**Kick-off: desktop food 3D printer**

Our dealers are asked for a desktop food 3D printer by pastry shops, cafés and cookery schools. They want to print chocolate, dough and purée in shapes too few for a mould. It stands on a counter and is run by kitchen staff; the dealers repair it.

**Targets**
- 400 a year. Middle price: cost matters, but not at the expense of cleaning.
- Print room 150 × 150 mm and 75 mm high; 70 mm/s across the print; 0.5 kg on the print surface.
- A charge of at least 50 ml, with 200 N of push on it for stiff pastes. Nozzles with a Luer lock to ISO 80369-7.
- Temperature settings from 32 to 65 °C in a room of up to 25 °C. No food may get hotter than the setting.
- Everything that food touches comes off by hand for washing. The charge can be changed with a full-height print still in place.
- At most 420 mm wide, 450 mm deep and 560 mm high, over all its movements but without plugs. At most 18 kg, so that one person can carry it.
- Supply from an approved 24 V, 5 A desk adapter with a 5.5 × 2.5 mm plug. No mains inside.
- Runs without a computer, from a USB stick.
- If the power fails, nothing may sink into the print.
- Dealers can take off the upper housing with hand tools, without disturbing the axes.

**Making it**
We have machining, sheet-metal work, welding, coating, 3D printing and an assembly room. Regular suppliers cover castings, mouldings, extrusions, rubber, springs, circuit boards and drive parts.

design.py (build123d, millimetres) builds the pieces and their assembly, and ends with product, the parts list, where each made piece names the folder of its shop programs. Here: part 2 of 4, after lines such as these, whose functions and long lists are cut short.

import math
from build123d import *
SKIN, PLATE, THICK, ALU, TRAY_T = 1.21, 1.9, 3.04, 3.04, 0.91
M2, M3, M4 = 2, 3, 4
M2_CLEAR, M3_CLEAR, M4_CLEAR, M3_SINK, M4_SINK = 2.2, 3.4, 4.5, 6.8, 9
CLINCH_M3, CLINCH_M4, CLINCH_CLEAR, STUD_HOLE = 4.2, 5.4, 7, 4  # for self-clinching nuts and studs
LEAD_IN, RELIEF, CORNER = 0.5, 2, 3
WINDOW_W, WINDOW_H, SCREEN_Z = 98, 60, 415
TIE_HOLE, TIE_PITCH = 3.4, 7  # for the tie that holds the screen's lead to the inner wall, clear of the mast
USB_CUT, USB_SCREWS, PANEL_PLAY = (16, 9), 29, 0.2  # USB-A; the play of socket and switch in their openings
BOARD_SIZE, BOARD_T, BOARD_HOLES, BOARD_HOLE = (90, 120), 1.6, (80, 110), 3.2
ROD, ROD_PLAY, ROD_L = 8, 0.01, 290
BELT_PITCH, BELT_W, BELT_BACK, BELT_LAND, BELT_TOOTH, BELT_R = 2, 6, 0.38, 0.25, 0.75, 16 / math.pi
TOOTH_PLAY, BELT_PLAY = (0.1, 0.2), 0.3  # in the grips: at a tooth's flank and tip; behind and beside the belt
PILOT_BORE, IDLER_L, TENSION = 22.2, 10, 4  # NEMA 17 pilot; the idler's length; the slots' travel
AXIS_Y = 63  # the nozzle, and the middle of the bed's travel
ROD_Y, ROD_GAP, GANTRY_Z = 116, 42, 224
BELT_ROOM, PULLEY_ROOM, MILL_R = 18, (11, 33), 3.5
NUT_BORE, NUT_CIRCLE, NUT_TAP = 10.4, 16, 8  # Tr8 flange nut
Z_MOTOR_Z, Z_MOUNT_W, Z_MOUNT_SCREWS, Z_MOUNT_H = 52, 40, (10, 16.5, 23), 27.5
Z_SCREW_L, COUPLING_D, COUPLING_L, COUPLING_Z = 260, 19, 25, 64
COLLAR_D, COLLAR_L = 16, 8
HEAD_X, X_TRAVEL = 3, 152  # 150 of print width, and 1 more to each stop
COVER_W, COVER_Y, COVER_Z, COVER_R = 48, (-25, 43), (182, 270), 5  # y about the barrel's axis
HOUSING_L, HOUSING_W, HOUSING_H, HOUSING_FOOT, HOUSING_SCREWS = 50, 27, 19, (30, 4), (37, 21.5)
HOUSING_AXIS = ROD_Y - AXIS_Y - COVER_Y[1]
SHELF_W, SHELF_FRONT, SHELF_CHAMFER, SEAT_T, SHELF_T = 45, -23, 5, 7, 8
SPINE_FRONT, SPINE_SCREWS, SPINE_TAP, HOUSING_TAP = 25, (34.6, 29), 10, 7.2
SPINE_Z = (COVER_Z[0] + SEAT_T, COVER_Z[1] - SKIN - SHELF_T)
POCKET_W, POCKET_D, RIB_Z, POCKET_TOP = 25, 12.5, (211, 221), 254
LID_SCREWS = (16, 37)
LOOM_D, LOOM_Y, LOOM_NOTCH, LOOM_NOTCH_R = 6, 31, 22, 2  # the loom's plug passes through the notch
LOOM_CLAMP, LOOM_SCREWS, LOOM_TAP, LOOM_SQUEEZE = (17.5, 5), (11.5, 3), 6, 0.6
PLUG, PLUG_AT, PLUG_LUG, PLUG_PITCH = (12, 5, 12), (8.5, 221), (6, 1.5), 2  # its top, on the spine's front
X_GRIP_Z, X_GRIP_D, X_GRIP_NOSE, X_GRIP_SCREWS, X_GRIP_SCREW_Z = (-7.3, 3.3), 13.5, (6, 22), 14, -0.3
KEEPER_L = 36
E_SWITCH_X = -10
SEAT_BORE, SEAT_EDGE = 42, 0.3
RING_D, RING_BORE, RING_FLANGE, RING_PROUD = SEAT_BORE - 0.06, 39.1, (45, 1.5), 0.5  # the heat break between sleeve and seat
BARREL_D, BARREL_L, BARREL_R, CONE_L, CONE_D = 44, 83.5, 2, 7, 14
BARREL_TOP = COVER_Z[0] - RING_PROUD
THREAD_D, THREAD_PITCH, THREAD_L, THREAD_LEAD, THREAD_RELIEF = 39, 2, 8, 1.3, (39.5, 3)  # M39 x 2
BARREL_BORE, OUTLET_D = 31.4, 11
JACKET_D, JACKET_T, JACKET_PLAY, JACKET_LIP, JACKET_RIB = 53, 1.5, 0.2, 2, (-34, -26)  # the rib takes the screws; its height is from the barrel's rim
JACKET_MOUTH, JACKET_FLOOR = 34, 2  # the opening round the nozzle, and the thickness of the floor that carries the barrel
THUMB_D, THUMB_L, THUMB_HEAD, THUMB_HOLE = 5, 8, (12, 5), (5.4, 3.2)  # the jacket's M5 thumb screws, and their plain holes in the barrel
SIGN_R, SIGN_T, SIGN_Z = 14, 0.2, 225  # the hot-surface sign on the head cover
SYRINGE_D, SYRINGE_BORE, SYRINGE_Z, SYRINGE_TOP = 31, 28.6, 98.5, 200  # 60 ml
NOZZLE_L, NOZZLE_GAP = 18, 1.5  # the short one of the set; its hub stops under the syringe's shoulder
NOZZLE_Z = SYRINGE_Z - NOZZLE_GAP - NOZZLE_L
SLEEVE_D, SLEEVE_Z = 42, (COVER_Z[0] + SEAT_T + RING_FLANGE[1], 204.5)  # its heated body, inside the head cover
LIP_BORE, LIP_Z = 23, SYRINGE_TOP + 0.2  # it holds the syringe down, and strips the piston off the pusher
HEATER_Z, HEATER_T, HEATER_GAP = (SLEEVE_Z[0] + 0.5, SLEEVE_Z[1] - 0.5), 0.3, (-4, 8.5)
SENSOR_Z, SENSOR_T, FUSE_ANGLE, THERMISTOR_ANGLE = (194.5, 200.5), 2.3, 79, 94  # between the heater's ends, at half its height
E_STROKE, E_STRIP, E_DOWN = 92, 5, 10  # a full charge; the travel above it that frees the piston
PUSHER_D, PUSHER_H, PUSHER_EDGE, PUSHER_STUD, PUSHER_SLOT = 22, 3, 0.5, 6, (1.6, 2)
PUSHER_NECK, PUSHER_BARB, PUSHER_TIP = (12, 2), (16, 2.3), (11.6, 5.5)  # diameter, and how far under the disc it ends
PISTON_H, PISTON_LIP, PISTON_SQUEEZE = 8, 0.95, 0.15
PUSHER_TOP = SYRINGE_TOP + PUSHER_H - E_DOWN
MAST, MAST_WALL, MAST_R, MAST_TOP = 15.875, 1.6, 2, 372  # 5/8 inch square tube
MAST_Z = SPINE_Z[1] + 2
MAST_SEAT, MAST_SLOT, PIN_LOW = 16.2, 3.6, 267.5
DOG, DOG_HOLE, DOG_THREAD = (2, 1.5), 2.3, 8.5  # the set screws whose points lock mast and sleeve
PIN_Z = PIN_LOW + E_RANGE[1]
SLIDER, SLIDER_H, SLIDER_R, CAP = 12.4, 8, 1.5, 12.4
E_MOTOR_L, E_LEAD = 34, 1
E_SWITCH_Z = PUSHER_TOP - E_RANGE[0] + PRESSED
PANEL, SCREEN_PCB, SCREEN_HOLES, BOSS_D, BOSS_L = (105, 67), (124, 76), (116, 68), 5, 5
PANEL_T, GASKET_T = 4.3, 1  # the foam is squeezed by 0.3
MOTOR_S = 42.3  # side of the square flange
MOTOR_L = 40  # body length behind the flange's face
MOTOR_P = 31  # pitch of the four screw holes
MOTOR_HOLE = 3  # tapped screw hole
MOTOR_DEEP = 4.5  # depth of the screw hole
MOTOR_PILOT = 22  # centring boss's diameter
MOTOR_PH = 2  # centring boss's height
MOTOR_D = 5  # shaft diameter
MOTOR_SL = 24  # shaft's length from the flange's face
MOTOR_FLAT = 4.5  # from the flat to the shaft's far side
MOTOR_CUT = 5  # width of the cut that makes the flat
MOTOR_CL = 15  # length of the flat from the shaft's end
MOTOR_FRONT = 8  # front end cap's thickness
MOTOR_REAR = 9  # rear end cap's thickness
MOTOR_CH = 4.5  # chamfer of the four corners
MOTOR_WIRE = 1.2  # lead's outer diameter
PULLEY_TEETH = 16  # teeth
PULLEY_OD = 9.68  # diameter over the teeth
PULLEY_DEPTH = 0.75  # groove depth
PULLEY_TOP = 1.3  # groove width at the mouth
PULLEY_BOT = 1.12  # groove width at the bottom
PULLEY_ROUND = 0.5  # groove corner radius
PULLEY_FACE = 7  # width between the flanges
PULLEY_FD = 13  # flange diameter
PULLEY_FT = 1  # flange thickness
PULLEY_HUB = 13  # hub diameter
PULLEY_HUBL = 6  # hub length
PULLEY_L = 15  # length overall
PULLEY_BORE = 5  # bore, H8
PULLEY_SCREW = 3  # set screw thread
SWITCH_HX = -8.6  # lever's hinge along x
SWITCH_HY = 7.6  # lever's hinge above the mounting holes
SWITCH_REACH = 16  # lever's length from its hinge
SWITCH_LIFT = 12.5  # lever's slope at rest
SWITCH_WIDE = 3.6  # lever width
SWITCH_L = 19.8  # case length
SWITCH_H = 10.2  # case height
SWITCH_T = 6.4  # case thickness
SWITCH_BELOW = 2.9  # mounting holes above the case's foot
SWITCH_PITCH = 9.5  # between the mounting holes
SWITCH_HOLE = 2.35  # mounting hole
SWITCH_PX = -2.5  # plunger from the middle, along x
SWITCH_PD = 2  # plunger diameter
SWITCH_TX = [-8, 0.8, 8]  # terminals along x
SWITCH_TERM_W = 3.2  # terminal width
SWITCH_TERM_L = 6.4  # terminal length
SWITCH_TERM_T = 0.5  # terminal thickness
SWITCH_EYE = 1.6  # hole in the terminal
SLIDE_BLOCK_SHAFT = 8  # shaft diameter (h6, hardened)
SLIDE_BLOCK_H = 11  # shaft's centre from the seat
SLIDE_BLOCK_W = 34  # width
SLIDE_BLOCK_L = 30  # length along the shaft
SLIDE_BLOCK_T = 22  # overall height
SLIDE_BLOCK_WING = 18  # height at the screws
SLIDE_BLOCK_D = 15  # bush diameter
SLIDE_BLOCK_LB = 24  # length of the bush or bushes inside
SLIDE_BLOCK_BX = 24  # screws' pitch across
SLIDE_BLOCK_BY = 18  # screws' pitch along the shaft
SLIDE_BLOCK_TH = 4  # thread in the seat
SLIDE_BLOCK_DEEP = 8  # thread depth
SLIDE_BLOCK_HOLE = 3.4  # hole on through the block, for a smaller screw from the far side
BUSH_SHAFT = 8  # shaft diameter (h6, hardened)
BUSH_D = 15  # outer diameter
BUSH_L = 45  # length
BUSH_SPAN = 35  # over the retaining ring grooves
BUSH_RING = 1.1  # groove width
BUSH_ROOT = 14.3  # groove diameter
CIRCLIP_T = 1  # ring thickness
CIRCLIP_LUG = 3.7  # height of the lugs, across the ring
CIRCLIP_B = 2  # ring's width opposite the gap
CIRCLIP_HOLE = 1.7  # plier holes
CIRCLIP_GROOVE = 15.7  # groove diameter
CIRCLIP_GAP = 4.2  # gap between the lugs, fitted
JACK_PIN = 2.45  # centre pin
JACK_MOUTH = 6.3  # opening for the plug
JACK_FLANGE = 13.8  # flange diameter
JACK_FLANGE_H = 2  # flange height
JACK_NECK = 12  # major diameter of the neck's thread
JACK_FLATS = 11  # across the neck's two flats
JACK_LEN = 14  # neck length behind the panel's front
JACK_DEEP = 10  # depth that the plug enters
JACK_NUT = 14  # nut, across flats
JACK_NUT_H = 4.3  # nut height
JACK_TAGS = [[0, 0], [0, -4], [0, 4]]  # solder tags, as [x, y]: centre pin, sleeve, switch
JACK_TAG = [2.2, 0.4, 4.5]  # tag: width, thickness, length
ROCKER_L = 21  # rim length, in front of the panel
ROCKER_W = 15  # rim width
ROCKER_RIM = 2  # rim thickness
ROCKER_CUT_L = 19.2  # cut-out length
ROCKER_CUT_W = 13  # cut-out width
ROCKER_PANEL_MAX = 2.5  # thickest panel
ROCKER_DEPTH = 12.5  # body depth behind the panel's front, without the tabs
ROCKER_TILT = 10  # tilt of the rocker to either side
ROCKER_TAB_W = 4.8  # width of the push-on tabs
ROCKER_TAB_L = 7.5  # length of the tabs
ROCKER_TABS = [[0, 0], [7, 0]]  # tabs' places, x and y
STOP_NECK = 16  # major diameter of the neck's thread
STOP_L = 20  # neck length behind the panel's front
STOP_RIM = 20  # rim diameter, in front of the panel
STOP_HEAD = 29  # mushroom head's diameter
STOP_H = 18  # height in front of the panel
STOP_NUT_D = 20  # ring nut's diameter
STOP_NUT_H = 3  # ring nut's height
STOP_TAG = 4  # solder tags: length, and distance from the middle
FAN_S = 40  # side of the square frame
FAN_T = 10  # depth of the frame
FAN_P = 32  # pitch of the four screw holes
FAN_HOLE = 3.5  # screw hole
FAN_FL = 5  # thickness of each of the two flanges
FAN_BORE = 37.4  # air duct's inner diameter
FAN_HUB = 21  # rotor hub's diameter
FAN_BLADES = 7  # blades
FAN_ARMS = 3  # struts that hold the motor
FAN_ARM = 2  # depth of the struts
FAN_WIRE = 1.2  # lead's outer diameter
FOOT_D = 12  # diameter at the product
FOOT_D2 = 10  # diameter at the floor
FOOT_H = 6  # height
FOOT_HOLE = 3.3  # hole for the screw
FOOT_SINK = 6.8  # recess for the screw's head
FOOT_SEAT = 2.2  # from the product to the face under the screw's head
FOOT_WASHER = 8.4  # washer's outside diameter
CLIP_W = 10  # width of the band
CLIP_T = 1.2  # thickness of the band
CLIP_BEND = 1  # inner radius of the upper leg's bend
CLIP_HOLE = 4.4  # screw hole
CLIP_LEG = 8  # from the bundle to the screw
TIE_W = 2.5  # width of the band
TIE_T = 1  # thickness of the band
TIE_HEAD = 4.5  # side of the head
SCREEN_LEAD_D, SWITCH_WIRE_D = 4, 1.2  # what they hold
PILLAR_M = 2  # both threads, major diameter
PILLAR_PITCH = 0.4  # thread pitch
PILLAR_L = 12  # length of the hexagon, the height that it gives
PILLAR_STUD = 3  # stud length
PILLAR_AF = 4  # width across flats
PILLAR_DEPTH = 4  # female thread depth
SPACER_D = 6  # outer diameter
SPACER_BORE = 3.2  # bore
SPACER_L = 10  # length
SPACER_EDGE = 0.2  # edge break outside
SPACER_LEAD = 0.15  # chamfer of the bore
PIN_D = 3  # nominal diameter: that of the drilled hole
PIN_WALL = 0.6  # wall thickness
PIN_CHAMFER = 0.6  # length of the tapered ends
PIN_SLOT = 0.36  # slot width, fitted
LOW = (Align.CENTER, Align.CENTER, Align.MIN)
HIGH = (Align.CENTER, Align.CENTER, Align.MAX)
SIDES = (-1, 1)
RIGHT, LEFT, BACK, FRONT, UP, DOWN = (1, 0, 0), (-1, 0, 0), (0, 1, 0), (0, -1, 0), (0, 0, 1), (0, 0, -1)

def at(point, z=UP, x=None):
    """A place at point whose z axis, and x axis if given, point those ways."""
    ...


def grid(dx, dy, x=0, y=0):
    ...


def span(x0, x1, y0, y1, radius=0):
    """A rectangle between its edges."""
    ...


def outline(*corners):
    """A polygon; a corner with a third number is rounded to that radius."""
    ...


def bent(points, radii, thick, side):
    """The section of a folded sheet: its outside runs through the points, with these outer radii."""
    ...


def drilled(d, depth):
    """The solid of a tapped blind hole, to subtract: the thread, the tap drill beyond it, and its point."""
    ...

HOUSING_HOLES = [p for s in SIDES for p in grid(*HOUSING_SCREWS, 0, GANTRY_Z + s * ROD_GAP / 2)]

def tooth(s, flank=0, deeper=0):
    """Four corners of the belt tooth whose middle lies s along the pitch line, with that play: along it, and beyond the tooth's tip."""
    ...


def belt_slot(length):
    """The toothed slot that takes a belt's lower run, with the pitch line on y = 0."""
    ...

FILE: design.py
def make_x_belt_grip():
    """On the head's back, between the housings; its nose works the home switch."""
    with BuildPart() as grip:
        extrude(Plane.XZ * span(-HOUSING_L / 2, HOUSING_L / 2, *X_GRIP_Z), amount=-X_GRIP_D)
        extrude(Plane.XZ * span(-HOUSING_L / 2, X_GRIP_NOSE[0] - HOUSING_L / 2, -X_GRIP_Z[1], X_GRIP_Z[1]), amount=-X_GRIP_NOSE[1])
        extrude(Plane.XZ * span(-HOUSING_L, HOUSING_L, X_GRIP_Z[0], (HOUSING_FOOT[0] - ROD_GAP) / 2 + 0.2), amount=-HOUSING_FOOT[1] - 0.2, mode=Mode.SUBTRACT)  # clears the lower housing's foot
        extrude(Plane.XZ.offset(BELT_W / 2 + BELT_PLAY - HOUSING_AXIS) * Pos(0, -BELT_R) * belt_slot(HOUSING_L), amount=X_GRIP_D, dir=BACK, mode=Mode.SUBTRACT)
        with Locations(*[at((s * X_GRIP_SCREWS / 2, 0, X_GRIP_SCREW_Z), BACK) for s in SIDES]):
            Hole(M3_CLEAR / 2)
    return grip.part


def make_x_belt_keeper():
    """It shuts the grip's slot over both ends of the belt."""
    with BuildPart() as keeper:
        with BuildSketch():
            add(span(-KEEPER_L / 2, KEEPER_L / 2, *X_GRIP_Z, 1))
            with Locations(*[(s * X_GRIP_SCREWS / 2, X_GRIP_SCREW_Z) for s in SIDES]):
                Circle(M3_CLEAR / 2, mode=Mode.SUBTRACT)
        extrude(amount=SKIN)
    return keeper.part


SPINE_HOLES = [(s * SPINE_SCREWS[0] / 2, SPINE_SCREWS[1]) for s in SIDES]
LID_HOLES = [(s * LID_SCREWS[0] / 2, LID_SCREWS[1]) for s in SIDES]
PILLAR_HOLES = [(E_SWITCH_X + s * SWITCH_PITCH / 2, E_SWITCH_Z) for s in SIDES]
PLUG_HOLE = (PLUG_AT[0] + (PLUG[0] + PLUG_LUG[0]) / 2, PLUG_AT[1] - PLUG_LUG[0] / 2)
LOOM_HOLES = [(s * LOOM_SCREWS[0] / 2, LOOM_Y, LOOM_SCREWS[1]) for s in SIDES]
GRIP_HOLES = [(s * X_GRIP_SCREWS / 2, GANTRY_Z + X_GRIP_SCREW_Z) for s in SIDES]


def make_head_spine():
    """The X carriage: housings behind, a shelf on each end, wiring in its pockets."""
    with BuildPart() as spine:
        extrude(Plane.XY.offset(SPINE_Z[0]) * span(-SHELF_W / 2, SHELF_W / 2, SPINE_FRONT, COVER_Y[1]), amount=SPINE_Z[1] - SPINE_Z[0])
        for low, high in ((SPINE_Z[0] - 2 * MILL_R, RIB_Z[0]), (RIB_Z[1], POCKET_TOP)):
            extrude(Plane.XZ.offset(-SPINE_FRONT) * span(-POCKET_W / 2, POCKET_W / 2, low, high, MILL_R), amount=-POCKET_D, mode=Mode.SUBTRACT)
        with Locations(*[at((x, y, z), way) for x, y in SPINE_HOLES for z, way in zip(SPINE_Z, (DOWN, UP))]):
            add(drilled(M4, SPINE_TAP), mode=Mode.SUBTRACT)
        with Locations(*[at((x, COVER_Y[1], z), BACK) for x, z in HOUSING_HOLES]):
            add(drilled(M3, HOUSING_TAP), mode=Mode.SUBTRACT)
        with Locations(*[at((x, COVER_Y[1], z), BACK) for x, z in GRIP_HOLES]):
            Hole(M3 / 2, POCKET_D)
        with Locations(*[at((x, SPINE_FRONT, z), FRONT) for x, z in (*PILLAR_HOLES, PLUG_HOLE)]):
            add(drilled(M2, PILLAR_STUD + 1), mode=Mode.SUBTRACT)
    return spine.part


def shelf_outline():
    half, c = SHELF_W / 2, SHELF_CHAMFER
    return outline((-half, SHELF_FRONT + c), (c - half, SHELF_FRONT), (half - c, SHELF_FRONT), (half, SHELF_FRONT + c), (half, COVER_Y[1]), (-half, COVER_Y[1]))


SEAT_SET_WAY = Vector(1, -1, 0).normalized()
SEAT_SET_REACH = (SHELF_W / 2 - SHELF_FRONT - SHELF_CHAMFER) / math.sqrt(2)


def loom_notch():
    return span(-LOOM_NOTCH / 2, LOOM_NOTCH / 2, LOOM_Y, COVER_Y[1] + 2 * LOOM_NOTCH_R, LOOM_NOTCH_R)


def make_barrel_seat():
    with BuildPart() as seat:
        extrude(shelf_outline(), amount=SEAT_T)
        with Locations((0, 0, SEAT_T)):
            CounterSinkHole(SEAT_BORE / 2, SEAT_BORE / 2 + SEAT_EDGE, counter_sink_angle=90)
        extrude(loom_notch(), amount=SEAT_T, mode=Mode.SUBTRACT)
        with Locations((0, LOOM_Y)):
            Hole(LOOM_D / 2)
        with Locations(*[at(p, BACK) for p in LOOM_HOLES]):
            add(drilled(M3, LOOM_TAP), mode=Mode.SUBTRACT)
        with Locations(*[at((x, y, 0), DOWN) for x, y in SPINE_HOLES]):
            CounterSinkHole(M4_CLEAR / 2, M4_SINK / 2, counter_sink_angle=90)
        with Locations(at(SEAT_SET_WAY * SEAT_SET_REACH + Vector(0, 0, SEAT_T / 2), SEAT_SET_WAY)):
            Hole(M3 / 2, SEAT_SET_REACH - SEAT_BORE / 2 + 1)
    return seat.part


def make_loom_clamp():
    """About the loom; its groove is shallower than the loom is thick, and squeezes it into the seat's."""
    with BuildPart() as clamp:
        Box(*LOOM_CLAMP, SEAT_T, align=(Align.CENTER, Align.MIN, Align.MIN))
        with Locations((0, -LOOM_SQUEEZE)):
            Hole(LOOM_D / 2)
        with Locations(*[at((x, 0, z), FRONT) for x, _, z in LOOM_HOLES]):
            Hole(M3_CLEAR / 2)
    return clamp.part


MAST_SET_Z = (SHELF_T + MOTOR_PH) / 2


def make_motor_shelf():
    with BuildPart() as shelf:
        extrude(shelf_outline(), amount=SHELF_T)
        Cylinder(PILOT_BORE / 2, MOTOR_PH + 0.2, align=LOW, mode=Mode.SUBTRACT)
        extrude(span(-MAST_SEAT / 2, MAST_SEAT / 2, -MAST_SEAT / 2, MAST_SEAT / 2, MAST_R - 0.2), amount=SHELF_T, mode=Mode.SUBTRACT)
        with Locations(*[(x, y, SHELF_T) for x, y in grid(MOTOR_P, MOTOR_P)]):
            CounterSinkHole(M3_CLEAR / 2, M3_SINK / 2, counter_sink_angle=90)
        with Locations(*[(x, y, SHELF_T) for x, y in SPINE_HOLES]):
            CounterSinkHole(M4_CLEAR / 2, M4_SINK / 2, counter_sink_angle=90)
        with Locations(*LID_HOLES):
            Hole(M3 / 2)
        with Locations(at((SHELF_W / 2, 0, MAST_SET_Z), RIGHT)):
            Hole(M3 / 2, SHELF_W / 2)
    return shelf.part


def make_head_cover():
    half, (front, back) = COVER_W / 2, COVER_Y
    with BuildPart() as cover:
        extrude(bent([(-half, back), (-half, front), (half, front), (half, back)], COVER_R, SKIN, Side.LEFT), amount=COVER_Z[1] - COVER_Z[0] - SKIN, dir=UP)
    return cover.part


def make_head_lid():
    half, (front, back) = COVER_W / 2, COVER_Y
    with BuildPart() as lid:
        with BuildSketch():
            add(outline((-half, back), (-half, front, COVER_R), (half, front, COVER_R), (half, back)))
            RectangleRounded(MAST + 0.8, MAST + 0.8, MAST_R, mode=Mode.SUBTRACT)
            with Locations(*LID_HOLES):
                Circle(M3_CLEAR / 2, mode=Mode.SUBTRACT)
        extrude(amount=SKIN)
    return lid.part


MAST_SLOT_Z = (PIN_LOW + (MAST_SLOT - PIN_D) / 2 - MAST_Z, PIN_LOW + E_STROKE + E_STRIP - (MAST_SLOT - PIN_D) / 2 - MAST_Z)
DOG_AT = (MAST / 2, 0, SPINE_Z[1] + MAST_SET_Z - MAST_Z)


def make_mast():
    with BuildPart() as mast:
        with BuildSketch():
            RectangleRounded(MAST, MAST, MAST_R)
            RectangleRounded(MAST - 2 * MAST_WALL, MAST - 2 * MAST_WALL, MAST_R - MAST_WALL, mode=Mode.SUBTRACT)
        extrude(amount=MAST_TOP - MAST_Z)
        with BuildSketch(Plane.XZ):
            with Locations((0, sum(MAST_SLOT_Z) / 2)):
                SlotCenterToCenter(MAST_SLOT_Z[1] - MAST_SLOT_Z[0], MAST_SLOT, rotation=90)
        extrude(amount=MAST, mode=Mode.SUBTRACT)
        with Locations(at(DOG_AT, RIGHT)):
            Hole(DOG_HOLE / 2, MAST / 2)
    return mast.part


def make_mast_cap():
    with BuildPart() as cap:
        with BuildSketch():
            RectangleRounded(CAP, CAP, 1)
        extrude(amount=-ALU)
    return cap.part


def make_slider():
    """It runs in the mast and keeps the plunger screw from turning."""
    with BuildPart() as slider:
        with BuildSketch():
            RectangleRounded(SLIDER, SLIDER, SLIDER_R)
            Circle(ROD / 2 + 0.05, mode=Mode.SUBTRACT)
        extrude(amount=SLIDER_H / 2, both=True)
        with Locations(at((0, 0, 0), FRONT)):
            Hole(PIN_D / 2 + 0.05)
    return slider.part


def make_sleeve_ring():
    """It keeps the heat from the seat, whose underside is z = 0; the barrel's rim clamps it against the sleeve's shoulder."""
    r, bore, rim, top = RING_D / 2, RING_BORE / 2, RING_FLANGE[0] / 2, SEAT_T + RING_FLANGE[1]
    with BuildPart() as bush:
        revolve(Plane.XZ * outline((bore, -RING_PROUD), (r, -RING_PROUD), (r, SEAT_T), (rim, SEAT_T), (rim, top), (bore, top)), Axis.Z)
        with Locations(at(SEAT_SET_WAY * r + Vector(0, 0, SEAT_T / 2), SEAT_SET_WAY)):
            Hole(M3_CLEAR / 2, r - bore + 1)
    return bush.part


SLEEVE_DOG = SEAT_SET_WAY * THREAD_D / 2 + Vector(0, 0, SEAT_T / 2)


def make_heat_sleeve():
    """It hangs by its shoulder in the ring, and passes its heat through its thread to the barrel. The seat's underside is z = 0."""
    bore, lip, neck, body, end = BARREL_BORE / 2, LIP_BORE / 2, THREAD_D / 2, SLEEVE_D / 2, -RING_PROUD - THREAD_L
    shoulder, top, under = (z - COVER_Z[0] for z in (*SLEEVE_Z, LIP_Z))
    with BuildPart() as sleeve:
        revolve(Plane.XZ * outline((bore + LEAD_IN, end), (neck - THREAD_LEAD, end), (neck, end + THREAD_LEAD), (neck, shoulder), (body, shoulder), (body, top),
                                   (lip, top), (lip, under), (bore, under), (bore, end + LEAD_IN)), Axis.Z)
        with Locations(at(SLEEVE_DOG, SEAT_SET_WAY)):
            Hole(DOG_HOLE / 2, DOG[1] + 0.5)
    return sleeve.part


def make_barrel():
    """Its rim lies on z = 0. Its thick wall spreads the heat along the syringe, whose shoulder it carries; it holds nothing electric, and is washed."""
    r, bore, cup, tip = BARREL_D / 2, BARREL_BORE / 2, SYRINGE_Z - BARREL_TOP, -BARREL_L - CONE_L
    relief, step = THREAD_RELIEF[0] / 2, -THREAD_L - THREAD_RELIEF[1]
    with BuildPart() as barrel:
        revolve(Plane.XZ * outline((OUTLET_D / 2, tip), (CONE_D / 2, tip), (r, -BARREL_L, BARREL_R), (r, 0), (THREAD_D / 2, 0), (THREAD_D / 2, -THREAD_L), (relief, -THREAD_L),
                                   (relief, step), (bore + LEAD_IN, step), (bore, step - LEAD_IN), (bore, cup), (OUTLET_D / 2, cup)), Axis.Z)
        with Locations(*[at((s * BARREL_D / 2, 0, sum(JACKET_RIB) / 2), (s, 0, 0)) for s in SIDES]):  # for the jacket's screws
            Hole(THUMB_HOLE[0] / 2, THUMB_HOLE[1])
    return barrel.part


def make_barrel_jacket():
    """The barrel, whose rim lies on z = 0, stands in it on a coned floor; two screws in its rib lock them together."""
    r, rib, mouth, top = JACKET_D / 2, BARREL_D / 2 + JACKET_PLAY, JACKET_MOUTH / 2, RING_PROUD - 0.2
    bore, (low, high) = r - JACKET_T, JACKET_RIB

    def under(x):
        """The floor's height at that radius, just under the barrel's cone."""
        return (2 * x - CONE_D) * CONE_L / (BARREL_D - CONE_D) - BARREL_L - CONE_L - JACKET_PLAY

    with BuildPart() as jacket:
        revolve(Plane.XZ * outline((rib, top), (r, top), (r, under(r) - JACKET_FLOOR), (mouth, under(mouth) - JACKET_FLOOR), (mouth, under(mouth)), (bore, under(bore)),
                                   (bore, low), (rib, low), (rib, high), (bore, high), (bore, -JACKET_LIP), (rib, -JACKET_LIP)), Axis.Z)
        with Locations(*[at((s * r, 0, (low + high) / 2), (s, 0, 0)) for s in SIDES]):
            Hole(THUMB_D / 2, r - rib + 1)
    return jacket.part


def pusher_slot():
    return Plane.XY.offset(-PUSHER_H - PUSHER_TIP[1]) * span(-PUSHER_D / 2, PUSHER_D / 2, -PUSHER_SLOT[0] / 2, PUSHER_SLOT[0] / 2)


def make_pusher():
    """Its top lies on z = 0; the barb on its nose snaps into the piston and draws it back. It passes the sleeve's lip, and the piston doesn't."""
    r, ((neck, back), (barb, land), (nose, tip)) = PUSHER_D / 2, ((d / 2, -PUSHER_H - h) for d, h in (PUSHER_NECK, PUSHER_BARB, PUSHER_TIP))
    with BuildPart() as pusher:
        revolve(Plane.XZ * outline((M4 / 2, 0), (r, 0), (r, PUSHER_EDGE - PUSHER_H), (r - PUSHER_EDGE, -PUSHER_H), (neck, -PUSHER_H), (neck, back), (barb, back),
                                   (barb, land), (nose, tip), (M4 / 2, tip)), Axis.Z)
        extrude(pusher_slot(), amount=PUSHER_SLOT[1], mode=Mode.SUBTRACT)  # for a screwdriver
    return pusher.part


def make_main_board():
    with BuildPart() as board:
        with BuildSketch():
            RectangleRounded(*BOARD_SIZE, CORNER)
            with GridLocations(*BOARD_HOLES, 2, 2):
                Circle(BOARD_HOLE / 2, mode=Mode.SUBTRACT)
        extrude(amount=BOARD_T)
    return board.part


# Standard parts


def screw(head, d, length, key, top, socket):
    """A screw from its head's half section, with its hexagon socket."""
    with BuildPart() as body:
        revolve(Plane.XZ * outline(*head, (d / 2, 0.12 * d - length), (0.38 * d, -length), (0, -length), (0, top)), Axis.Z)
        with BuildSketch(Plane.XY.offset(top)):
            RegularPolygon(key / 2, 6, major_radius=False)
        extrude(amount=-socket, mode=Mode.SUBTRACT)
    return body.part


def make_cap_screw(d, length):  # ISO 4762
    r, key = {M2: (1.9, 1.5), M3: (2.75, 2.5), M4: (3.5, 3)}[d]
    return screw([(r - 0.08 * d, d), (r, 0.9 * d), (r, 0), (d / 2, 0)], d, length, key, d, 0.55 * d)


def make_button_screw(d, length):  # ISO 7380
    r, key, k = 0.95 * d, {M3: 2, M4: 2.5}[d], 0.55 * d
    return screw([(0.42 * d, k), (0.72 * d, 0.7 * k), (r, 0.18 * k), (r, 0), (d / 2, 0)], d, length, key, k, 0.6 * k)


def make_sunk_screw(d, length):  # ISO 10642
    return screw([(1.12 * d, 0), (d / 2, -0.62 * d)], d, length, {M3: 2, M4: 2.5}[d], 0, 0.44 * d)


def make_set_screw(d, length):  # ISO 4026
    return screw([(d / 2, 0)], d, length, d / 2, 0, 0.39 * length)


def make_dog_screw():  # ISO 4028
    with BuildPart() as body:
        add(make_set_screw(M3, DOG_THREAD))
        with Locations((0, 0, -DOG_THREAD)):
            Cylinder(DOG[0] / 2, DOG[1], align=HIGH)
    return body.part


def make_jacket_screw():
    """A thumb screw, with its head's seat on z = 0."""
    r, (head, height) = THUMB_D / 2, THUMB_HEAD
    with BuildPart() as body:
        revolve(Plane.XZ * outline((0, -THUMB_L), (r - 0.4, -THUMB_L), (r, 0.4 - THUMB_L), (r, 0), (head / 2, 0), (head / 2, height), (0, height)), Axis.Z)
    return body.part


def ring(outside, bore, low, high):
    with BuildPart() as body:
        with BuildSketch(Plane.XY.offset(low)):
            Circle(outside / 2)
            if bore:
                Circle(bore / 2, mode=Mode.SUBTRACT)
        extrude(amount=high - low)
    return body.part


def make_nut(d, insert=0):  # ISO 4032, or ISO 10511 with its nylon insert
    flats = {M2: 4, M3: 5.5, M4: 7}[d]
    with BuildPart() as nut:
        with BuildSketch():
            RegularPolygon(flats / 2, 6, major_radius=False)
        extrude(amount=0.8 * d)
        Cylinder(0.47 * flats, 0.8 * d + insert, align=LOW)
        Hole(d / 2)
    return nut.part


def make_clinch_nut(d):
    shank, body, height = {M3: (CLINCH_M3, 6.3, 1.5), M4: (CLINCH_M4, 7.9, 2)}[d]
    with BuildPart() as nut:
        Cylinder(body / 2, height, align=LOW)
        Cylinder(shank / 2, 0.9, align=HIGH)
        Hole(d / 2)
    return nut.part


def make_guide_rod():
    with BuildPart() as rod:
        Cylinder((ROD - ROD_PLAY) / 2, ROD_L)
        chamfer(rod.edges().filter_by(GeomType.CIRCLE), LEAD_IN)
    return rod.part


def make_belt(teeth):
    """Round two pulleys of 16 teeth on the x axis; its cut ends meet in the grip, in the lower run."""
    apart, wrap = teeth - 16, math.pi * BELT_R

    def point(s, h):
        side, s = (1, s) if s < apart + wrap else (-1, s - apart - wrap)
        turn = max(s - apart, 0) / BELT_R
        return -side * (min(s, apart) - apart / 2 + (BELT_R + h) * math.sin(turn)), side * (BELT_R + h) * math.cos(turn)

    with BuildPart() as belt:
        with BuildSketch():
            SlotCenterToCenter(apart, 2 * (BELT_R + BELT_BACK))
            Polygon(*[point(s, h) for k in range(teeth) for s, h in tooth((k + 0.5) * BELT_PITCH)], align=None, mode=Mode.SUBTRACT)
        extrude(amount=BELT_W / 2, both=True)
    return belt.part


def make_idler_wheel():
    with BuildPart() as wheel:
        with BuildSketch():
            Circle(PULLEY_OD / 2)
            with PolarLocations(PULLEY_OD / 2, PULLEY_TEETH):
                Rectangle(2 * PULLEY_DEPTH, PULLEY_BOT, mode=Mode.SUBTRACT)
        extrude(amount=PULLEY_FACE / 2, both=True)
        with Locations(*[(0, 0, s * (PULLEY_FACE + PULLEY_FT) / 2) for s in SIDES]):
            Cylinder(PULLEY_FD / 2, PULLEY_FT)
        Hole(2.55)
    return wheel.part


def make_idler_hub():
    return ring(5, 3.1, -IDLER_L / 2, IDLER_L / 2)


def make_z_screw():
    with BuildPart() as spindle:
        Cylinder(ROD / 2, Z_SCREW_L, align=LOW)
        chamfer(spindle.edges().filter_by(GeomType.CIRCLE), 0.8)
    return spindle.part


def make_z_nut():
    """The flange's seat lies on z = 0."""
    with BuildPart() as nut:
        Cylinder(11, 3.5, align=HIGH)
        with Locations((0, 0, -5)):
            Cylinder(5.1, 15, align=LOW)
        Hole(ROD / 2)
        with PolarLocations(NUT_CIRCLE / 2, 4, 45):
            Hole(1.75)
    return nut.part


def make_coupling():
    """Each hub is slit, and drawn shut by its own screw."""
    with BuildPart() as coupling:
        Cylinder(COUPLING_D / 2, COUPLING_L, align=LOW)
        Hole(MOTOR_D / 2)
        with Locations((0, 0, COUPLING_L)):
            Hole(ROD / 2, COUPLING_Z + COUPLING_L - Z_MOTOR_Z - MOTOR_SL)
        for z in (0, COUPLING_L - 7):
            extrude(Plane.XY.offset(z) * span(0, COUPLING_D, -0.4, 0.4), amount=7, mode=Mode.SUBTRACT)
            with Locations(at((6.4, -3, z + 3.5), FRONT)):
                Cylinder(2.4, COUPLING_D / 2, align=LOW, mode=Mode.SUBTRACT)
                Cylinder(2.2, 2.5, align=LOW)
        for k in range(3):  # the cuts that let it flex
            with Locations(Location((0, 0, 9.5 + 3 * k), (0, 0, 180 * k))):
                Box(COUPLING_D, COUPLING_D, 0.6, align=(Align.MIN, Align.CENTER, Align.CENTER), mode=Mode.SUBTRACT)
    return coupling.part


def make_collar():  # DIN 705
    with BuildPart() as collar:
        Cylinder(COLLAR_D / 2, COLLAR_L, align=HIGH)
        Hole(ROD / 2 + 0.01)
        with Locations(at((0, -COLLAR_D / 2, -COLLAR_L / 2), FRONT)):
            Hole(M4 / 2, COLLAR_D / 2)
    return collar.part


def make_plunger_motor():
    """NEMA 17, with its face on z = 0; the screw passes through its rotor."""
    with BuildPart() as motor:
        Box(MOTOR_S, MOTOR_S, E_MOTOR_L, align=HIGH)
        chamfer(motor.edges().filter_by(Axis.Z), MOTOR_CH)
        Cylinder(MOTOR_PILOT / 2, MOTOR_PH, align=LOW)
        Hole(ROD / 2 + 0.5)
        with Locations((0, 0, -E_MOTOR_L / 2)):
            Cylinder(11.1, E_MOTOR_L - 7.8, mode=Mode.SUBTRACT)
        with GridLocations(MOTOR_P, MOTOR_P, 2, 2):
            Hole(M3 / 2, MOTOR_DEEP)
    return motor.part


def make_plunger_rotor():
    return ring(22, ROD, 4 - E_MOTOR_L, -4)


def make_plunger_screw():
    """Its shoulder lies on z = 0, with an M4 stud below and a cross hole at the top."""
    with BuildPart() as spindle:
        Cylinder(ROD / 2, PIN_Z + SLIDER_H / 2 - PUSHER_TOP, align=LOW)
        Cylinder(M4 / 2, PUSHER_STUD, align=HIGH)
        with Locations(at((0, 0, PIN_Z - PUSHER_TOP), FRONT)):
            Hole(PIN_D / 2)
    return spindle.part


def make_syringe():
    """Its shoulder lies on z = 0, over a Luer lock (ISO 80369-7, 6% taper)."""
    r, bore, top = SYRINGE_D / 2, SYRINGE_BORE / 2, SYRINGE_TOP - SYRINGE_Z
    with BuildPart() as syringe:
        revolve(Plane.XZ * outline((1.1, -7.5), (2, -7.5), (2.22, 0), (4, 0), (4, -5.5), (5.2, -5.5), (5.2, 0), (r, 0), (r, top), (bore, top), (bore, 1.2), (1.1, 1.2)), Axis.Z)
    return syringe.part


def make_nozzle():
    """About the syringe's shoulder; a Luer cone 7.5 deep (ISO 80369-7), and a bore of 0.8."""
    top, tip = -NOZZLE_GAP, NOZZLE_Z - SYRINGE_Z
    with BuildPart() as nozzle:
        revolve(Plane.XZ * outline((0.4, tip), (0.8, tip), (2.9, top - 8), (3.8, top), (2.17, top), (1.945, top - 7.5)), Axis.Z)
    return nozzle.part


def make_piston():
    """Its top lies on z = 0; two lips are squeezed in the syringe."""
    r, barb, neck, back, floor = SYRINGE_BORE / 2 + PISTON_SQUEEZE, PUSHER_BARB[0] / 2, PUSHER_NECK[0] / 2, -PUSHER_NECK[1], -PUSHER_TIP[1]
    with BuildPart() as piston:
        revolve(Plane.XZ * outline((0, -PISTON_H), (r, -PISTON_H), (r, 2 - PISTON_H), (r - PISTON_LIP, 3 - PISTON_H), (r - PISTON_LIP, -3), (r, -2), (r, 0),
                                   (neck + LEAD_IN, 0), (neck, -LEAD_IN), (neck, back), (barb, back), (barb, floor), (0, floor)), Axis.Z)
    return piston.part


def make_heater_film():
    with BuildPart() as film:
        add(ring(SLEEVE_D + 2 * HEATER_T, SLEEVE_D + 0.04, *HEATER_Z))
        extrude(span(*HEATER_GAP, 0, SLEEVE_D), amount=SLEEVE_Z[1], mode=Mode.SUBTRACT)
    return film.part


def sensor(width):
    """A small part bedded on the sleeve's thick wall, between the heater's ends: nothing that the food touches is hotter."""
    with BuildPart() as body:
        extrude(Plane.XY.offset(SENSOR_Z[0]) * span(SLEEVE_D / 2 - 1, SLEEVE_D / 2 + SENSOR_T, -width / 2, width / 2), amount=SENSOR_Z[1] - SENSOR_Z[0])
        Cylinder(SLEEVE_D / 2 + 0.02, SLEEVE_Z[1], align=LOW, mode=Mode.SUBTRACT)
    return body.part


def make_thermal_fuse():
    return sensor(6)


def make_thermistor():
    return sensor(2.5)


def make_head_plug():
    """Its top lies on z = 0 and its back on y = 0; the upper half has a lug, and the loom's half pulls off downward."""
    (wide, thick, tall), (lug, lug_t) = PLUG, PLUG_LUG
    with BuildPart() as plug:
        Box(*PLUG, align=(Align.CENTER, Align.MAX, Align.MAX))
        with Locations((0, -thick, -tall / 2)):
            Box(wide, 1, 0.4, mode=Mode.SUBTRACT)  # where its halves part
            Box(4, 2, 7)  # the latch
        with Locations(((wide + lug) / 2, 0, -lug / 2)):
            Box(lug, lug_t, lug, align=(Align.CENTER, Align.MAX, Align.CENTER))
            Cylinder(M2_CLEAR / 2, thick, rotation=(90, 0, 0), mode=Mode.SUBTRACT)
    return plug.part


def make_hot_sign():
    """Its back lies on z = 0."""
    with BuildPart() as sign:
        with BuildSketch():
            RegularPolygon(SIGN_R, 3, rotation=90)
        extrude(amount=SIGN_T)
    return sign.part


def make_screen_panel():
    """The board's front lies on z = 0."""
    with BuildPart() as panel:
        Box(*PANEL, PANEL_T, align=LOW)
    return panel.part


def make_screen_gasket():
    with BuildPart() as gasket:
        Box(*PANEL, GASKET_T, align=HIGH)
        Box(WINDOW_W + 1, WINDOW_H + 1, GASKET_T, align=HIGH, mode=Mode.SUBTRACT)
    return gasket.part


def make_screen_board():
    with BuildPart() as board:
        with BuildSketch():
            RectangleRounded(*SCREEN_PCB, CORNER)
            with GridLocations(*SCREEN_HOLES, 2, 2):
                Circle(BOARD_HOLE / 2, mode=Mode.SUBTRACT)
        extrude(amount=-BOARD_T)
        with Locations((-45, 0, -BOARD_T)):
            Box(8, 12.4, 7, align=HIGH)  # its socket
    return board.part


def make_usb_socket():
    """Its face lies on z = 0."""
    with BuildPart() as socket:
        with BuildSketch():
            SlotOverall(USB_SCREWS + 10, 11)
        extrude(amount=-8)
        Box(19, 11, 24, align=HIGH)
        Box(12.5, 5.1, 9, align=HIGH, mode=Mode.SUBTRACT)
        with Locations((0, 1.2, -0.5)):
            Box(11, 1.8, 9, align=HIGH)
        with GridLocations(USB_SCREWS, 0, 2, 1):
            Hole(M3 / 2, 6)
    return socket.part


# Units as sold


def motor_body(top, tall):
    """A length of the body behind the flange."""
    with BuildPart() as block:
        with Locations((0, 0, top - tall / 2)):
            Box(MOTOR_S, MOTOR_S, tall)
        chamfer(block.edges().filter_by(Axis.Z), MOTOR_CH)
    return block.part


def make_motor_caps():
    with BuildPart() as caps:
        with Locations((0, 0, -MOTOR_FRONT / 2)):
            Box(MOTOR_S, MOTOR_S, MOTOR_FRONT)
        chamfer(caps.edges().filter_by(Axis.Z), MOTOR_CH)
        with Locations((0, 0, MOTOR_PH / 2)):
            Cylinder(MOTOR_PILOT / 2, MOTOR_PH)
        with Locations((0, 0, MOTOR_PH)):
            Hole(MOTOR_D / 2 + 0.1, MOTOR_PH + MOTOR_FRONT - 1)
            CounterBoreHole(MOTOR_D / 2 + 0.1, MOTOR_D * 0.9, 0.6, MOTOR_PH + 1)  # shallow recess in front of the bearing
        with Locations(*[(x, y, 0) for x in (-MOTOR_P / 2, MOTOR_P / 2) for y in (-MOTOR_P / 2, MOTOR_P / 2)]):
            Hole(MOTOR_HOLE / 2, MOTOR_DEEP)
        add(motor_body(MOTOR_REAR - MOTOR_L, MOTOR_REAR))
        with Locations((0, -MOTOR_S / 2, MOTOR_REAR * 0.6 - MOTOR_L)):
            Box(4 * MOTOR_WIRE + 1.5, 4, MOTOR_WIRE + 1.5, mode=Mode.SUBTRACT)  # where the leads come out
        with Locations(*[(x, y, -MOTOR_L + 0.6) for x in (-MOTOR_P / 2, MOTOR_P / 2) for y in (-MOTOR_P / 2, MOTOR_P / 2)]):
            Cylinder((MOTOR_S - MOTOR_P) / 4, 1.2, mode=Mode.SUBTRACT)  # the case screws' heads lie in these
    return caps.part


def make_motor_stator():
    return motor_body(-MOTOR_FRONT, MOTOR_L - MOTOR_FRONT - MOTOR_REAR)


def make_motor_shaft():
    low = 1.2 - MOTOR_FRONT
    with BuildPart() as shaft:
        with Locations((0, 0, (MOTOR_SL + low) / 2)):
            Cylinder(MOTOR_D / 2, MOTOR_SL - low)
        chamfer(shaft.edges().group_by(Axis.Z)[-1], 0.06 * MOTOR_D)
        with Locations((0, MOTOR_FLAT - MOTOR_D / 2, MOTOR_SL - MOTOR_CL / 2)):
            Box(MOTOR_CUT, MOTOR_D, MOTOR_CL, align=(Align.CENTER, Align.MIN, Align.CENTER), mode=Mode.SUBTRACT)
    return shaft.part


def make_motor_leads():
    with BuildPart() as leads:  # the first 12 mm of about 300
        with Locations(*[Location((k * MOTOR_WIRE * 1.05, -MOTOR_S / 2 - 5, MOTOR_REAR * 0.6 - MOTOR_L), (90, 0, 0)) for k in (-1.5, -0.5, 0.5, 1.5)]):
            Cylinder(MOTOR_WIRE / 2, 14)
    return leads.part


def make_pulley():
    with BuildSketch() as groove:
        Polygon((0.3, PULLEY_TOP / 2), (-PULLEY_DEPTH, PULLEY_BOT / 2), (-PULLEY_DEPTH, -PULLEY_BOT / 2), (0.3, -PULLEY_TOP / 2), align=None)
        fillet(groove.vertices().sort_by(Axis.X)[:2], PULLEY_ROUND)
    with BuildPart() as pulley:
        with Locations((0, 0, PULLEY_HUBL)):
            Cylinder(PULLEY_OD / 2 - PULLEY_DEPTH - 0.4, PULLEY_L - PULLEY_HUBL, align=LOW)
        with Locations((0, 0, PULLEY_HUBL), (0, 0, PULLEY_L - PULLEY_FT)):
            Cylinder(PULLEY_FD / 2, PULLEY_FT, align=LOW)
        Cylinder(PULLEY_HUB / 2, PULLEY_HUBL, align=LOW)
        Cylinder(PULLEY_BORE / 2, 3 * PULLEY_L, mode=Mode.SUBTRACT)
        for turn in (0, 90):  # threaded holes for the set screws
            with Locations(Location((0, 0, PULLEY_HUBL / 2), (0, 0, turn)) * Location((0, 0, 0), (0, 90, 0))):
                Cylinder(PULLEY_SCREW / 2 + 0.03, PULLEY_HUB, align=LOW, mode=Mode.SUBTRACT)
        with BuildSketch(Plane.XY.offset(PULLEY_HUBL + PULLEY_FT)):
            Circle(PULLEY_OD / 2)
            Circle(PULLEY_OD / 2 - PULLEY_DEPTH - 0.4, mode=Mode.SUBTRACT)
            with PolarLocations(PULLEY_OD / 2, PULLEY_TEETH):
                add(groove.sketch, mode=Mode.SUBTRACT)
        extrude(amount=PULLEY_FACE)
    return pulley.part


def make_switch_case():
    top = SWITCH_H - SWITCH_BELOW
    with BuildPart() as case:
        with Locations((0, top - SWITCH_H / 2, SWITCH_T / 2)):
            Box(SWITCH_L, SWITCH_H, SWITCH_T)
        chamfer(case.edges().filter_by(Axis.Z), 0.4)
        with Locations((-SWITCH_PITCH / 2, 0, SWITCH_T / 2), (SWITCH_PITCH / 2, 0, SWITCH_T / 2)):
            Cylinder(SWITCH_HOLE / 2, SWITCH_T, mode=Mode.SUBTRACT)
        with Locations((SWITCH_PX, top - 1.4, SWITCH_T / 2)):
            Box(SWITCH_PD + 0.9, 2.8, SWITCH_PD + 0.1, mode=Mode.SUBTRACT)  # the plunger's guide
        with Locations((SWITCH_HX, SWITCH_HY, SWITCH_T / 2)):
            Cylinder(0.65, SWITCH_WIDE + 0.2, mode=Mode.SUBTRACT)  # groove for the lever's hinge
        with BuildSketch(Plane.XY.offset(SWITCH_T - 1.2)):
            with Locations((0, top - SWITCH_H / 2)):
                Rectangle(SWITCH_L, SWITCH_H)
                Rectangle(SWITCH_L - 0.4, SWITCH_H - 0.4, mode=Mode.SUBTRACT)
        extrude(amount=0.15, mode=Mode.SUBTRACT)  # joint of case and cover
    return case.part

def make_switch_lever():
    under = (SWITCH_PX - SWITCH_HX) * math.tan(math.radians(SWITCH_LIFT)) + SWITCH_HY  # the lever's height over the plunger
    foot = SWITCH_H - SWITCH_BELOW - 1
    with BuildPart() as lever:
        with Locations(Location((SWITCH_HX, SWITCH_HY, SWITCH_T / 2), (0, 0, SWITCH_LIFT))):
            Cylinder(0.6, SWITCH_WIDE)  # rolled end, the hinge
            with Locations((SWITCH_REACH / 2, 0, 0)):
                Box(SWITCH_REACH, 0.3, SWITCH_WIDE)
        with Locations(Location((SWITCH_PX, (under - 0.1 + foot) / 2, SWITCH_T / 2), (90, 0, 0))):
            Cylinder(SWITCH_PD / 2, under - 0.1 - foot)  # the plunger, which follows the lever
    return lever.part


def make_switch_terminals():
    with BuildPart() as tabs:
        with Locations(*[(x, -SWITCH_BELOW - SWITCH_TERM_L / 2, SWITCH_T / 2) for x in SWITCH_TX]):
            Box(SWITCH_TERM_T, SWITCH_TERM_L, SWITCH_TERM_W)
        with Locations(*[Location((x, -SWITCH_BELOW - SWITCH_TERM_L + 2.2, SWITCH_T / 2), (0, 90, 0)) for x in SWITCH_TX]):
            Cylinder(SWITCH_EYE / 2, 2, mode=Mode.SUBTRACT)
    return tabs.part


def make_bed_bush():
    with BuildPart() as block:
        with BuildSketch(Plane.XZ):  # an extrusion: two wings and a raised middle over the bush
            with BuildLine():
                Polyline((0, 0), (SLIDE_BLOCK_W / 2, 0), (SLIDE_BLOCK_W / 2, SLIDE_BLOCK_WING), (SLIDE_BLOCK_D * 0.45, SLIDE_BLOCK_WING), (SLIDE_BLOCK_D * 0.35, SLIDE_BLOCK_T), (0, SLIDE_BLOCK_T), close=True)
            make_face()
            mirror(about=Plane.YZ)
        extrude(amount=SLIDE_BLOCK_L / 2, both=True)
        with Locations(Location((0, 0, SLIDE_BLOCK_H), (90, 0, 0))):
            Cylinder(SLIDE_BLOCK_D / 2, SLIDE_BLOCK_L, mode=Mode.SUBTRACT)
            Cylinder(SLIDE_BLOCK_D / 2, SLIDE_BLOCK_LB)  # the bush, held by a retaining ring at each end
            Cylinder(SLIDE_BLOCK_D * 0.3 + SLIDE_BLOCK_SHAFT * 0.2, SLIDE_BLOCK_LB, mode=Mode.SUBTRACT)
            Cylinder(SLIDE_BLOCK_D * 0.3 + SLIDE_BLOCK_SHAFT * 0.2, SLIDE_BLOCK_LB - SLIDE_BLOCK_D * 0.06)
            Cylinder(SLIDE_BLOCK_SHAFT / 2 + 0.02, SLIDE_BLOCK_L, mode=Mode.SUBTRACT)
        with GridLocations(SLIDE_BLOCK_BX, SLIDE_BLOCK_BY, 2, 2):
            Cylinder(SLIDE_BLOCK_HOLE / 2, SLIDE_BLOCK_T, align=LOW, mode=Mode.SUBTRACT)
            Cylinder(SLIDE_BLOCK_TH / 2, SLIDE_BLOCK_DEEP, align=LOW, mode=Mode.SUBTRACT)
    return block.part


def make_ball_bush():
    with BuildPart() as bush:
        Cylinder(BUSH_D / 2, BUSH_L, align=LOW)
        chamfer(bush.edges().filter_by(GeomType.CIRCLE), BUSH_D * 0.02)
        with Locations((0, 0, BUSH_L / 2 - BUSH_SPAN / 2), (0, 0, BUSH_L / 2 + BUSH_SPAN / 2 - BUSH_RING)):
            Cylinder(BUSH_D, BUSH_RING, align=LOW, mode=Mode.SUBTRACT)
            Cylinder(BUSH_ROOT / 2, BUSH_RING, align=LOW)
        with Locations((0, 0, 0), (0, 0, BUSH_L - BUSH_D * 0.03)):  # the end seals lie a little inside the sleeve
            Cylinder(BUSH_D * 0.3 + BUSH_SHAFT * 0.2, BUSH_D * 0.03, align=LOW, mode=Mode.SUBTRACT)
        Cylinder(BUSH_SHAFT / 2 + 0.02, BUSH_L, align=LOW, mode=Mode.SUBTRACT)
    return bush.part


def make_circlip():
    outer = CIRCLIP_GROOVE / 2  # it presses on the groove's floor
    reach, across = outer - CIRCLIP_LUG + CIRCLIP_HOLE, CIRCLIP_GAP / 2 + CIRCLIP_HOLE  # a plier hole from the middle of the ring, and of the gap
    turn = math.asin(across / reach)
    with BuildPart() as ring:
        with BuildSketch() as flat:
            Circle(outer + CIRCLIP_B)
            with Locations((0, -0.2 * CIRCLIP_B)):
                Circle(outer - 0.8 * CIRCLIP_B, mode=Mode.SUBTRACT)  # off centre: the ring thins towards its lugs
            with Locations(Location((0, 0, 0), (0, 0, math.degrees(turn)))):
                with Locations((-CIRCLIP_GAP / 4, -outer)):
                    Rectangle(2 * CIRCLIP_HOLE + CIRCLIP_GAP / 2, 2 * CIRCLIP_LUG)
            mirror(about=Plane.YZ)
            Circle(outer, mode=Mode.INTERSECT)
            Rectangle(CIRCLIP_GAP, 2 * outer, align=(Align.CENTER, Align.MAX), mode=Mode.SUBTRACT)
            fillet(flat.vertices(), 0.2 * CIRCLIP_B)
            with Locations(*[(side * across, -reach * math.cos(turn)) for side in (-1, 1)]):
                Circle(CIRCLIP_HOLE / 2, mode=Mode.SUBTRACT)  # for the pliers
        extrude(amount=CIRCLIP_T)
    return ring.part


def make_jack_body():
    with BuildPart() as body:
        Cylinder(JACK_NECK / 2, JACK_LEN, align=HIGH)
        Box(JACK_NECK, JACK_FLATS, 2 * JACK_LEN, mode=Mode.INTERSECT)  # two flats keep it from turning
        Cylinder(JACK_FLANGE / 2, JACK_FLANGE_H, align=LOW)
        chamfer(body.edges().group_by(Axis.Z)[-1], 0.5)
        with Locations((0, 0, JACK_FLANGE_H)):
            Cylinder(JACK_MOUTH / 2, JACK_DEEP, align=HIGH, mode=Mode.SUBTRACT)
    return body.part


def make_jack_metal():
    wide, thick, long = JACK_TAG
    with BuildPart() as metal:
        with Locations((0, 0, JACK_FLANGE_H - JACK_DEEP)):
            Cylinder(JACK_PIN / 2, JACK_DEEP - 1, align=LOW)
        fillet(metal.edges().group_by(Axis.Z)[-1], 0.3 * JACK_PIN)
        for x, y in JACK_TAGS:
            with Locations((x, y, -JACK_LEN - long / 2)):
                Box(wide, thick, long)
            with Locations(Location((x, y, -JACK_LEN - 0.65 * long), (90, 0, 0))):
                Cylinder(0.28 * wide, 2, mode=Mode.SUBTRACT)  # wire eye
    return metal.part


def make_jack_nut():
    with BuildPart() as nut:
        with BuildSketch(Plane.XY.offset(-PLATE)):
            RegularPolygon(JACK_NUT / 2, 6, major_radius=False, rotation=30)
            Circle(JACK_NECK / 2 + 0.02, mode=Mode.SUBTRACT)
        extrude(amount=-JACK_NUT_H)
    return nut.part


def make_rocker_housing():
    with BuildPart() as housing:
        Box(ROCKER_L, ROCKER_W, ROCKER_RIM, align=LOW)
        fillet(housing.edges().filter_by(Axis.Z), 1)
        chamfer(housing.faces().sort_by(Axis.Z)[-1].edges(), 0.5)
        Box(ROCKER_CUT_L - 0.3, ROCKER_CUT_W - 0.3, ROCKER_DEPTH, align=HIGH)
        with BuildSketch(Plane.XZ):  # snap wedges at both ends, behind the panel
            end = ROCKER_CUT_L / 2 - 0.2
            Polygon((end, 0.1 - PLATE), (end + 0.75, -ROCKER_PANEL_MAX), (end, -ROCKER_DEPTH * 0.65), align=None)
            mirror(about=Plane.YZ)
        extrude(amount=ROCKER_CUT_W * 0.22, both=True)
        with Locations((0, 0, -2.5 - ROCKER_L / 10)):  # well for the rocker
            Box(ROCKER_CUT_L - 2.3, ROCKER_CUT_W - 1.7, ROCKER_L, align=LOW, mode=Mode.SUBTRACT)
        with Locations(Location((0, 0, ROCKER_RIM / 2), (90, 0, 0))):
            Cylinder(0.65, ROCKER_CUT_W - 0.8, mode=Mode.SUBTRACT)  # the rocker's pivots snap in here
        with Locations(*[(x, y, -ROCKER_DEPTH) for x, y in ROCKER_TABS]):
            Box(0.8, ROCKER_TAB_W, ROCKER_TAB_L, align=HIGH)
    return housing.part


def make_rocker():
    r, slope = ROCKER_CUT_L / 2 - 1.3, math.tan(math.radians(ROCKER_TILT))
    top = ROCKER_RIM / 2 + 0.3  # height of the V's bottom above the pivot
    with BuildPart() as level:
        with BuildSketch(Plane.XZ):
            Circle(r)
            Polygon((0, top), (r, top + r * slope), (r, -2), (-r, -2), (-r, top + r * slope), align=None, mode=Mode.INTERSECT)
        extrude(amount=ROCKER_CUT_W / 2 - 1, both=True)
        Cylinder(0.6, ROCKER_CUT_W - 0.9, rotation=(90, 0, 0))
    with BuildPart() as rocker:
        with Locations(Location((0, 0, ROCKER_RIM / 2), (0, -ROCKER_TILT, 0))):
            add(level.part)
    return rocker.part


def make_stop_button():
    """Its rim's seat lies on z = 0."""
    neck, rim, head = STOP_NECK / 2, STOP_RIM / 2, STOP_HEAD / 2
    with BuildPart() as button:
        revolve(Plane.XZ * outline((0, -STOP_L), (neck, -STOP_L), (neck, 0), (rim, 0), (rim, 3), (6, 3), (6, STOP_H / 2), (head, STOP_H / 2, 1), (head, STOP_H, 3), (0, STOP_H)), Axis.Z)
        with Locations(*[(s * STOP_TAG, 0, -STOP_L) for s in SIDES]):
            Box(2, 0.5, STOP_TAG, align=HIGH)
    return button.part


def make_stop_nut():
    return ring(STOP_NUT_D, STOP_NECK + 0.04, -SKIN - STOP_NUT_H, -SKIN)


def make_fan_frame():
    with BuildPart() as frame:
        with BuildSketch(Plane.XY, Plane.XY.offset(FAN_T - FAN_FL)):
            RectangleRounded(FAN_S, FAN_S, (FAN_S - FAN_P) * 0.42)
        extrude(amount=FAN_FL)
        with Locations((0, 0, FAN_T / 2)):
            Cylinder(FAN_S / 2 - 0.2, FAN_T)
            Cylinder(FAN_BORE / 2, FAN_T, mode=Mode.SUBTRACT)
        with Locations((0, 0, FAN_ARM / 2)):
            Cylinder(FAN_HUB / 2, FAN_ARM)  # motor's base, with the circuit board inside
        reach = (FAN_BORE + 1 - FAN_HUB) / 2 + 1
        for k in range(FAN_ARMS):
            with Locations(Location((0, 0, 0), (0, 0, 360 / FAN_ARMS * k - 90)) * Location((FAN_HUB / 2 - 1 + reach / 2, 0, FAN_ARM / 2))):
                Box(reach, 2 * FAN_WIRE + 1.4, FAN_ARM)
        with Locations(*[(x, y, FAN_T / 2) for x in (-FAN_P / 2, FAN_P / 2) for y in (-FAN_P / 2, FAN_P / 2)]):
            Cylinder(FAN_HOLE / 2, FAN_T, mode=Mode.SUBTRACT)
        with Locations((0, -FAN_HUB / 2 + 1 - FAN_S / 2, FAN_WIRE / 2)):
            Box(2 * FAN_WIRE + 0.1, FAN_S, FAN_WIRE + 0.1, mode=Mode.SUBTRACT)  # the leads' channel, out through the flange
    return frame.part


def make_fan_rotor():
    low, high = FAN_ARM + 0.4, FAN_T - 0.5
    tall, tip = high - low - 0.8, FAN_BORE / 2 - 0.012 * FAN_S - 0.1
    with BuildPart() as blade:
        for r, lean in ((FAN_HUB / 2 - 0.6, 48), (tip + 2, 28)):
            c, s = math.cos(math.radians(lean)), math.sin(math.radians(lean))
            half = tall / s / 2 * 0.94
            with BuildSketch(Plane((r, 0, (low + high) / 2), (0, c, s), (1, 0, 0))):
                with BuildLine():
                    ThreePointArc((-half, 0), (0, half * 0.14 + 0.5 + FAN_S / 150), (half, 0))
                    ThreePointArc((half, 0), (0, half * 0.14), (-half, 0))
                make_face()
        loft()
        with Locations((0, 0, (low + high) / 2)):
            Cylinder(tip, high - low, mode=Mode.INTERSECT)
    with BuildPart() as rotor:
        with Locations((0, 0, (low + high) / 2)):
            Cylinder(FAN_HUB / 2, high - low)
        fillet(rotor.edges().group_by(Axis.Z)[-1], FAN_HUB * 0.04)
        for k in range(FAN_BLADES):
            add(blade.part.rotate(Axis.Z, 360 / FAN_BLADES * k))
    return rotor.part


def make_fan_leads():
    start, end = -FAN_HUB / 2 + 0.9, -FAN_S / 2 - 12  # the first 12 mm of about 300
    with BuildPart() as leads:
        with Locations(*[Location((x, (start + end) / 2, FAN_WIRE / 2), (90, 0, 0)) for x in (-FAN_WIRE / 2, FAN_WIRE / 2)]):
            Cylinder(FAN_WIRE / 2 - 0.02, start - end)
    return leads.part


def make_foot():
    with BuildPart() as foot:
        with Locations((0, 0, -FOOT_H / 2)):
            Cone(FOOT_D2 / 2, FOOT_D / 2, FOOT_H)
        fillet(foot.edges().group_by(Axis.Z)[0], 0.08 * FOOT_H + 0.3)
        with Locations((0, 0, -FOOT_H / 2)):
            Cylinder(FOOT_HOLE / 2, FOOT_H, mode=Mode.SUBTRACT)
        with Locations((0, 0, -(FOOT_H + FOOT_SEAT) / 2)):
            Cylinder(FOOT_SINK / 2, FOOT_H - FOOT_SEAT, mode=Mode.SUBTRACT)
        with Locations((0, 0, 0.5 - FOOT_SEAT)):
            Cylinder(FOOT_WASHER / 2, 1, mode=Mode.SUBTRACT)  # the washer, moulded in
    return foot.part


def make_foot_washer():
    with BuildPart() as washer:
        with Locations((0, 0, 0.5 - FOOT_SEAT)):
            Cylinder(FOOT_WASHER / 2, 1)
            Cylinder(FOOT_HOLE / 2, 1, mode=Mode.SUBTRACT)
    return washer.part


def make_p_clip(bundle):
    r, b = bundle / 2 + CLIP_T / 2, CLIP_BEND + CLIP_T / 2  # to the middle of the band: the loop, the upper leg's bend
    zl, zu = r + CLIP_T / 2, 1.5 * CLIP_T + 0.2
    fall = math.asin((zl - zu - b) / (r + b))
    xb = (r + b) * math.cos(fall)
    deg, screw_x, end = math.degrees(fall), bundle / 2 + CLIP_LEG, bundle / 2 + CLIP_LEG + CLIP_W / 2
    with BuildPart() as band:
        with BuildLine(Plane.XZ) as path:
            Line((end, CLIP_T / 2), (0, CLIP_T / 2))
            CenterArc((0, zl), r, -90, -270 - deg)
            CenterArc((xb, zu + b), b, 180 - deg, 90 + deg)
            Line((xb, zu), (end, zu))
        with BuildSketch(Plane(origin=(end, 0, CLIP_T / 2), x_dir=(0, 1, 0), z_dir=(-1, 0, 0))):
            Rectangle(CLIP_W, CLIP_T)
        sweep(path=path.line)
        with Locations((screw_x, 0)):
            Cylinder(CLIP_HOLE / 2, 10, mode=Mode.SUBTRACT)
        fillet(band.edges().filter_by(Axis.Z).group_by(Axis.X)[-1], 0.4 * CLIP_W)  # the legs' rounded ends
    return band.part


def cable_tie(held, head):
    """A band drawn round that section, with its head at that point."""
    with BuildPart() as tie:
        with BuildSketch():
            add(held)
            offset(amount=TIE_T)
            with Locations(head):
                Rectangle(TIE_HEAD, TIE_HEAD, align=(Align.CENTER, Align.MIN))
            add(held, mode=Mode.SUBTRACT)
        extrude(amount=TIE_W / 2, both=True)
    return tie.part


def make_screen_tie():
    """Through the inner wall, whose face lies on y = 0, and round the screen's lead."""
    return cable_tie(span((TIE_T - TIE_PITCH) / 2, (TIE_PITCH - TIE_T) / 2, -SKIN, SCREEN_LEAD_D), (0, SCREEN_LEAD_D))


def make_motor_tie():
    """Round the X motor and over the X switch's two wires, so that their loop doesn't work on the switch's tags."""
    half, flat, top = MOTOR_S / 2, MOTOR_S / 2 - MOTOR_CH, MOTOR_S / 2 + SWITCH_WIRE_D
    side = [(flat, -half), (half, -flat), (half, flat), (flat, half), (SWITCH_WIRE_D, top)]
    return cable_tie(outline(*side, *[(-x, y) for x, y in side[::-1]]), (flat / 2, half))


def make_switch_pillar():
    with BuildPart() as standoff:
        Cylinder(0.59 * PILLAR_AF, PILLAR_L, align=LOW)
        chamfer(standoff.edges().filter_by(GeomType.CIRCLE), 0.08 * PILLAR_AF)  # turned ends, which cut the hexagon's corners
        with BuildSketch():
            RegularPolygon(PILLAR_AF / 2, 6, major_radius=False, rotation=30)
        extrude(amount=PILLAR_L, mode=Mode.INTERSECT)
        with Locations((0, 0, PILLAR_L)):
            Cylinder(PILLAR_M / 2, PILLAR_DEPTH, align=HIGH, mode=Mode.SUBTRACT)  # female thread, at its major diameter
        Cylinder(PILLAR_M / 2 - 0.65 * PILLAR_PITCH, 1.5 * PILLAR_PITCH, align=HIGH)  # undercut
        with Locations((0, 0, -1.5 * PILLAR_PITCH)):
            Cylinder(PILLAR_M / 2, PILLAR_STUD - 1.5 * PILLAR_PITCH, align=HIGH)  # stud
        chamfer(standoff.edges().group_by(Axis.Z)[0], 0.6 * PILLAR_PITCH)
    return standoff.part


def make_idler_spacer():
    with BuildPart() as sleeve:
        Cylinder(SPACER_D / 2, SPACER_L, align=LOW)
        chamfer(sleeve.edges().filter_by(GeomType.CIRCLE), SPACER_EDGE)
        Cylinder(SPACER_BORE / 2, SPACER_L, align=LOW, mode=Mode.SUBTRACT)
        chamfer(sleeve.edges().filter_by(GeomType.CIRCLE).sort_by(SortBy.RADIUS)[:2], SPACER_LEAD)
    return sleeve.part


def make_spring_pin(length):
    with BuildPart() as pin:
        with Locations((0, 0, -length / 2)):
            Cylinder(PIN_D / 2, length)
            chamfer(pin.edges().filter_by(GeomType.CIRCLE), PIN_CHAMFER, 0.5 * PIN_WALL)
            Cylinder(PIN_D / 2 - PIN_WALL, length, mode=Mode.SUBTRACT)
        with Locations((0, -PIN_D / 2, -length / 2)):
            Box(PIN_SLOT, PIN_D, length, mode=Mode.SUBTRACT)
    return pin.part


# Where the copies stand

HEAD = Pos(HEAD_X, AXIS_Y, 0)
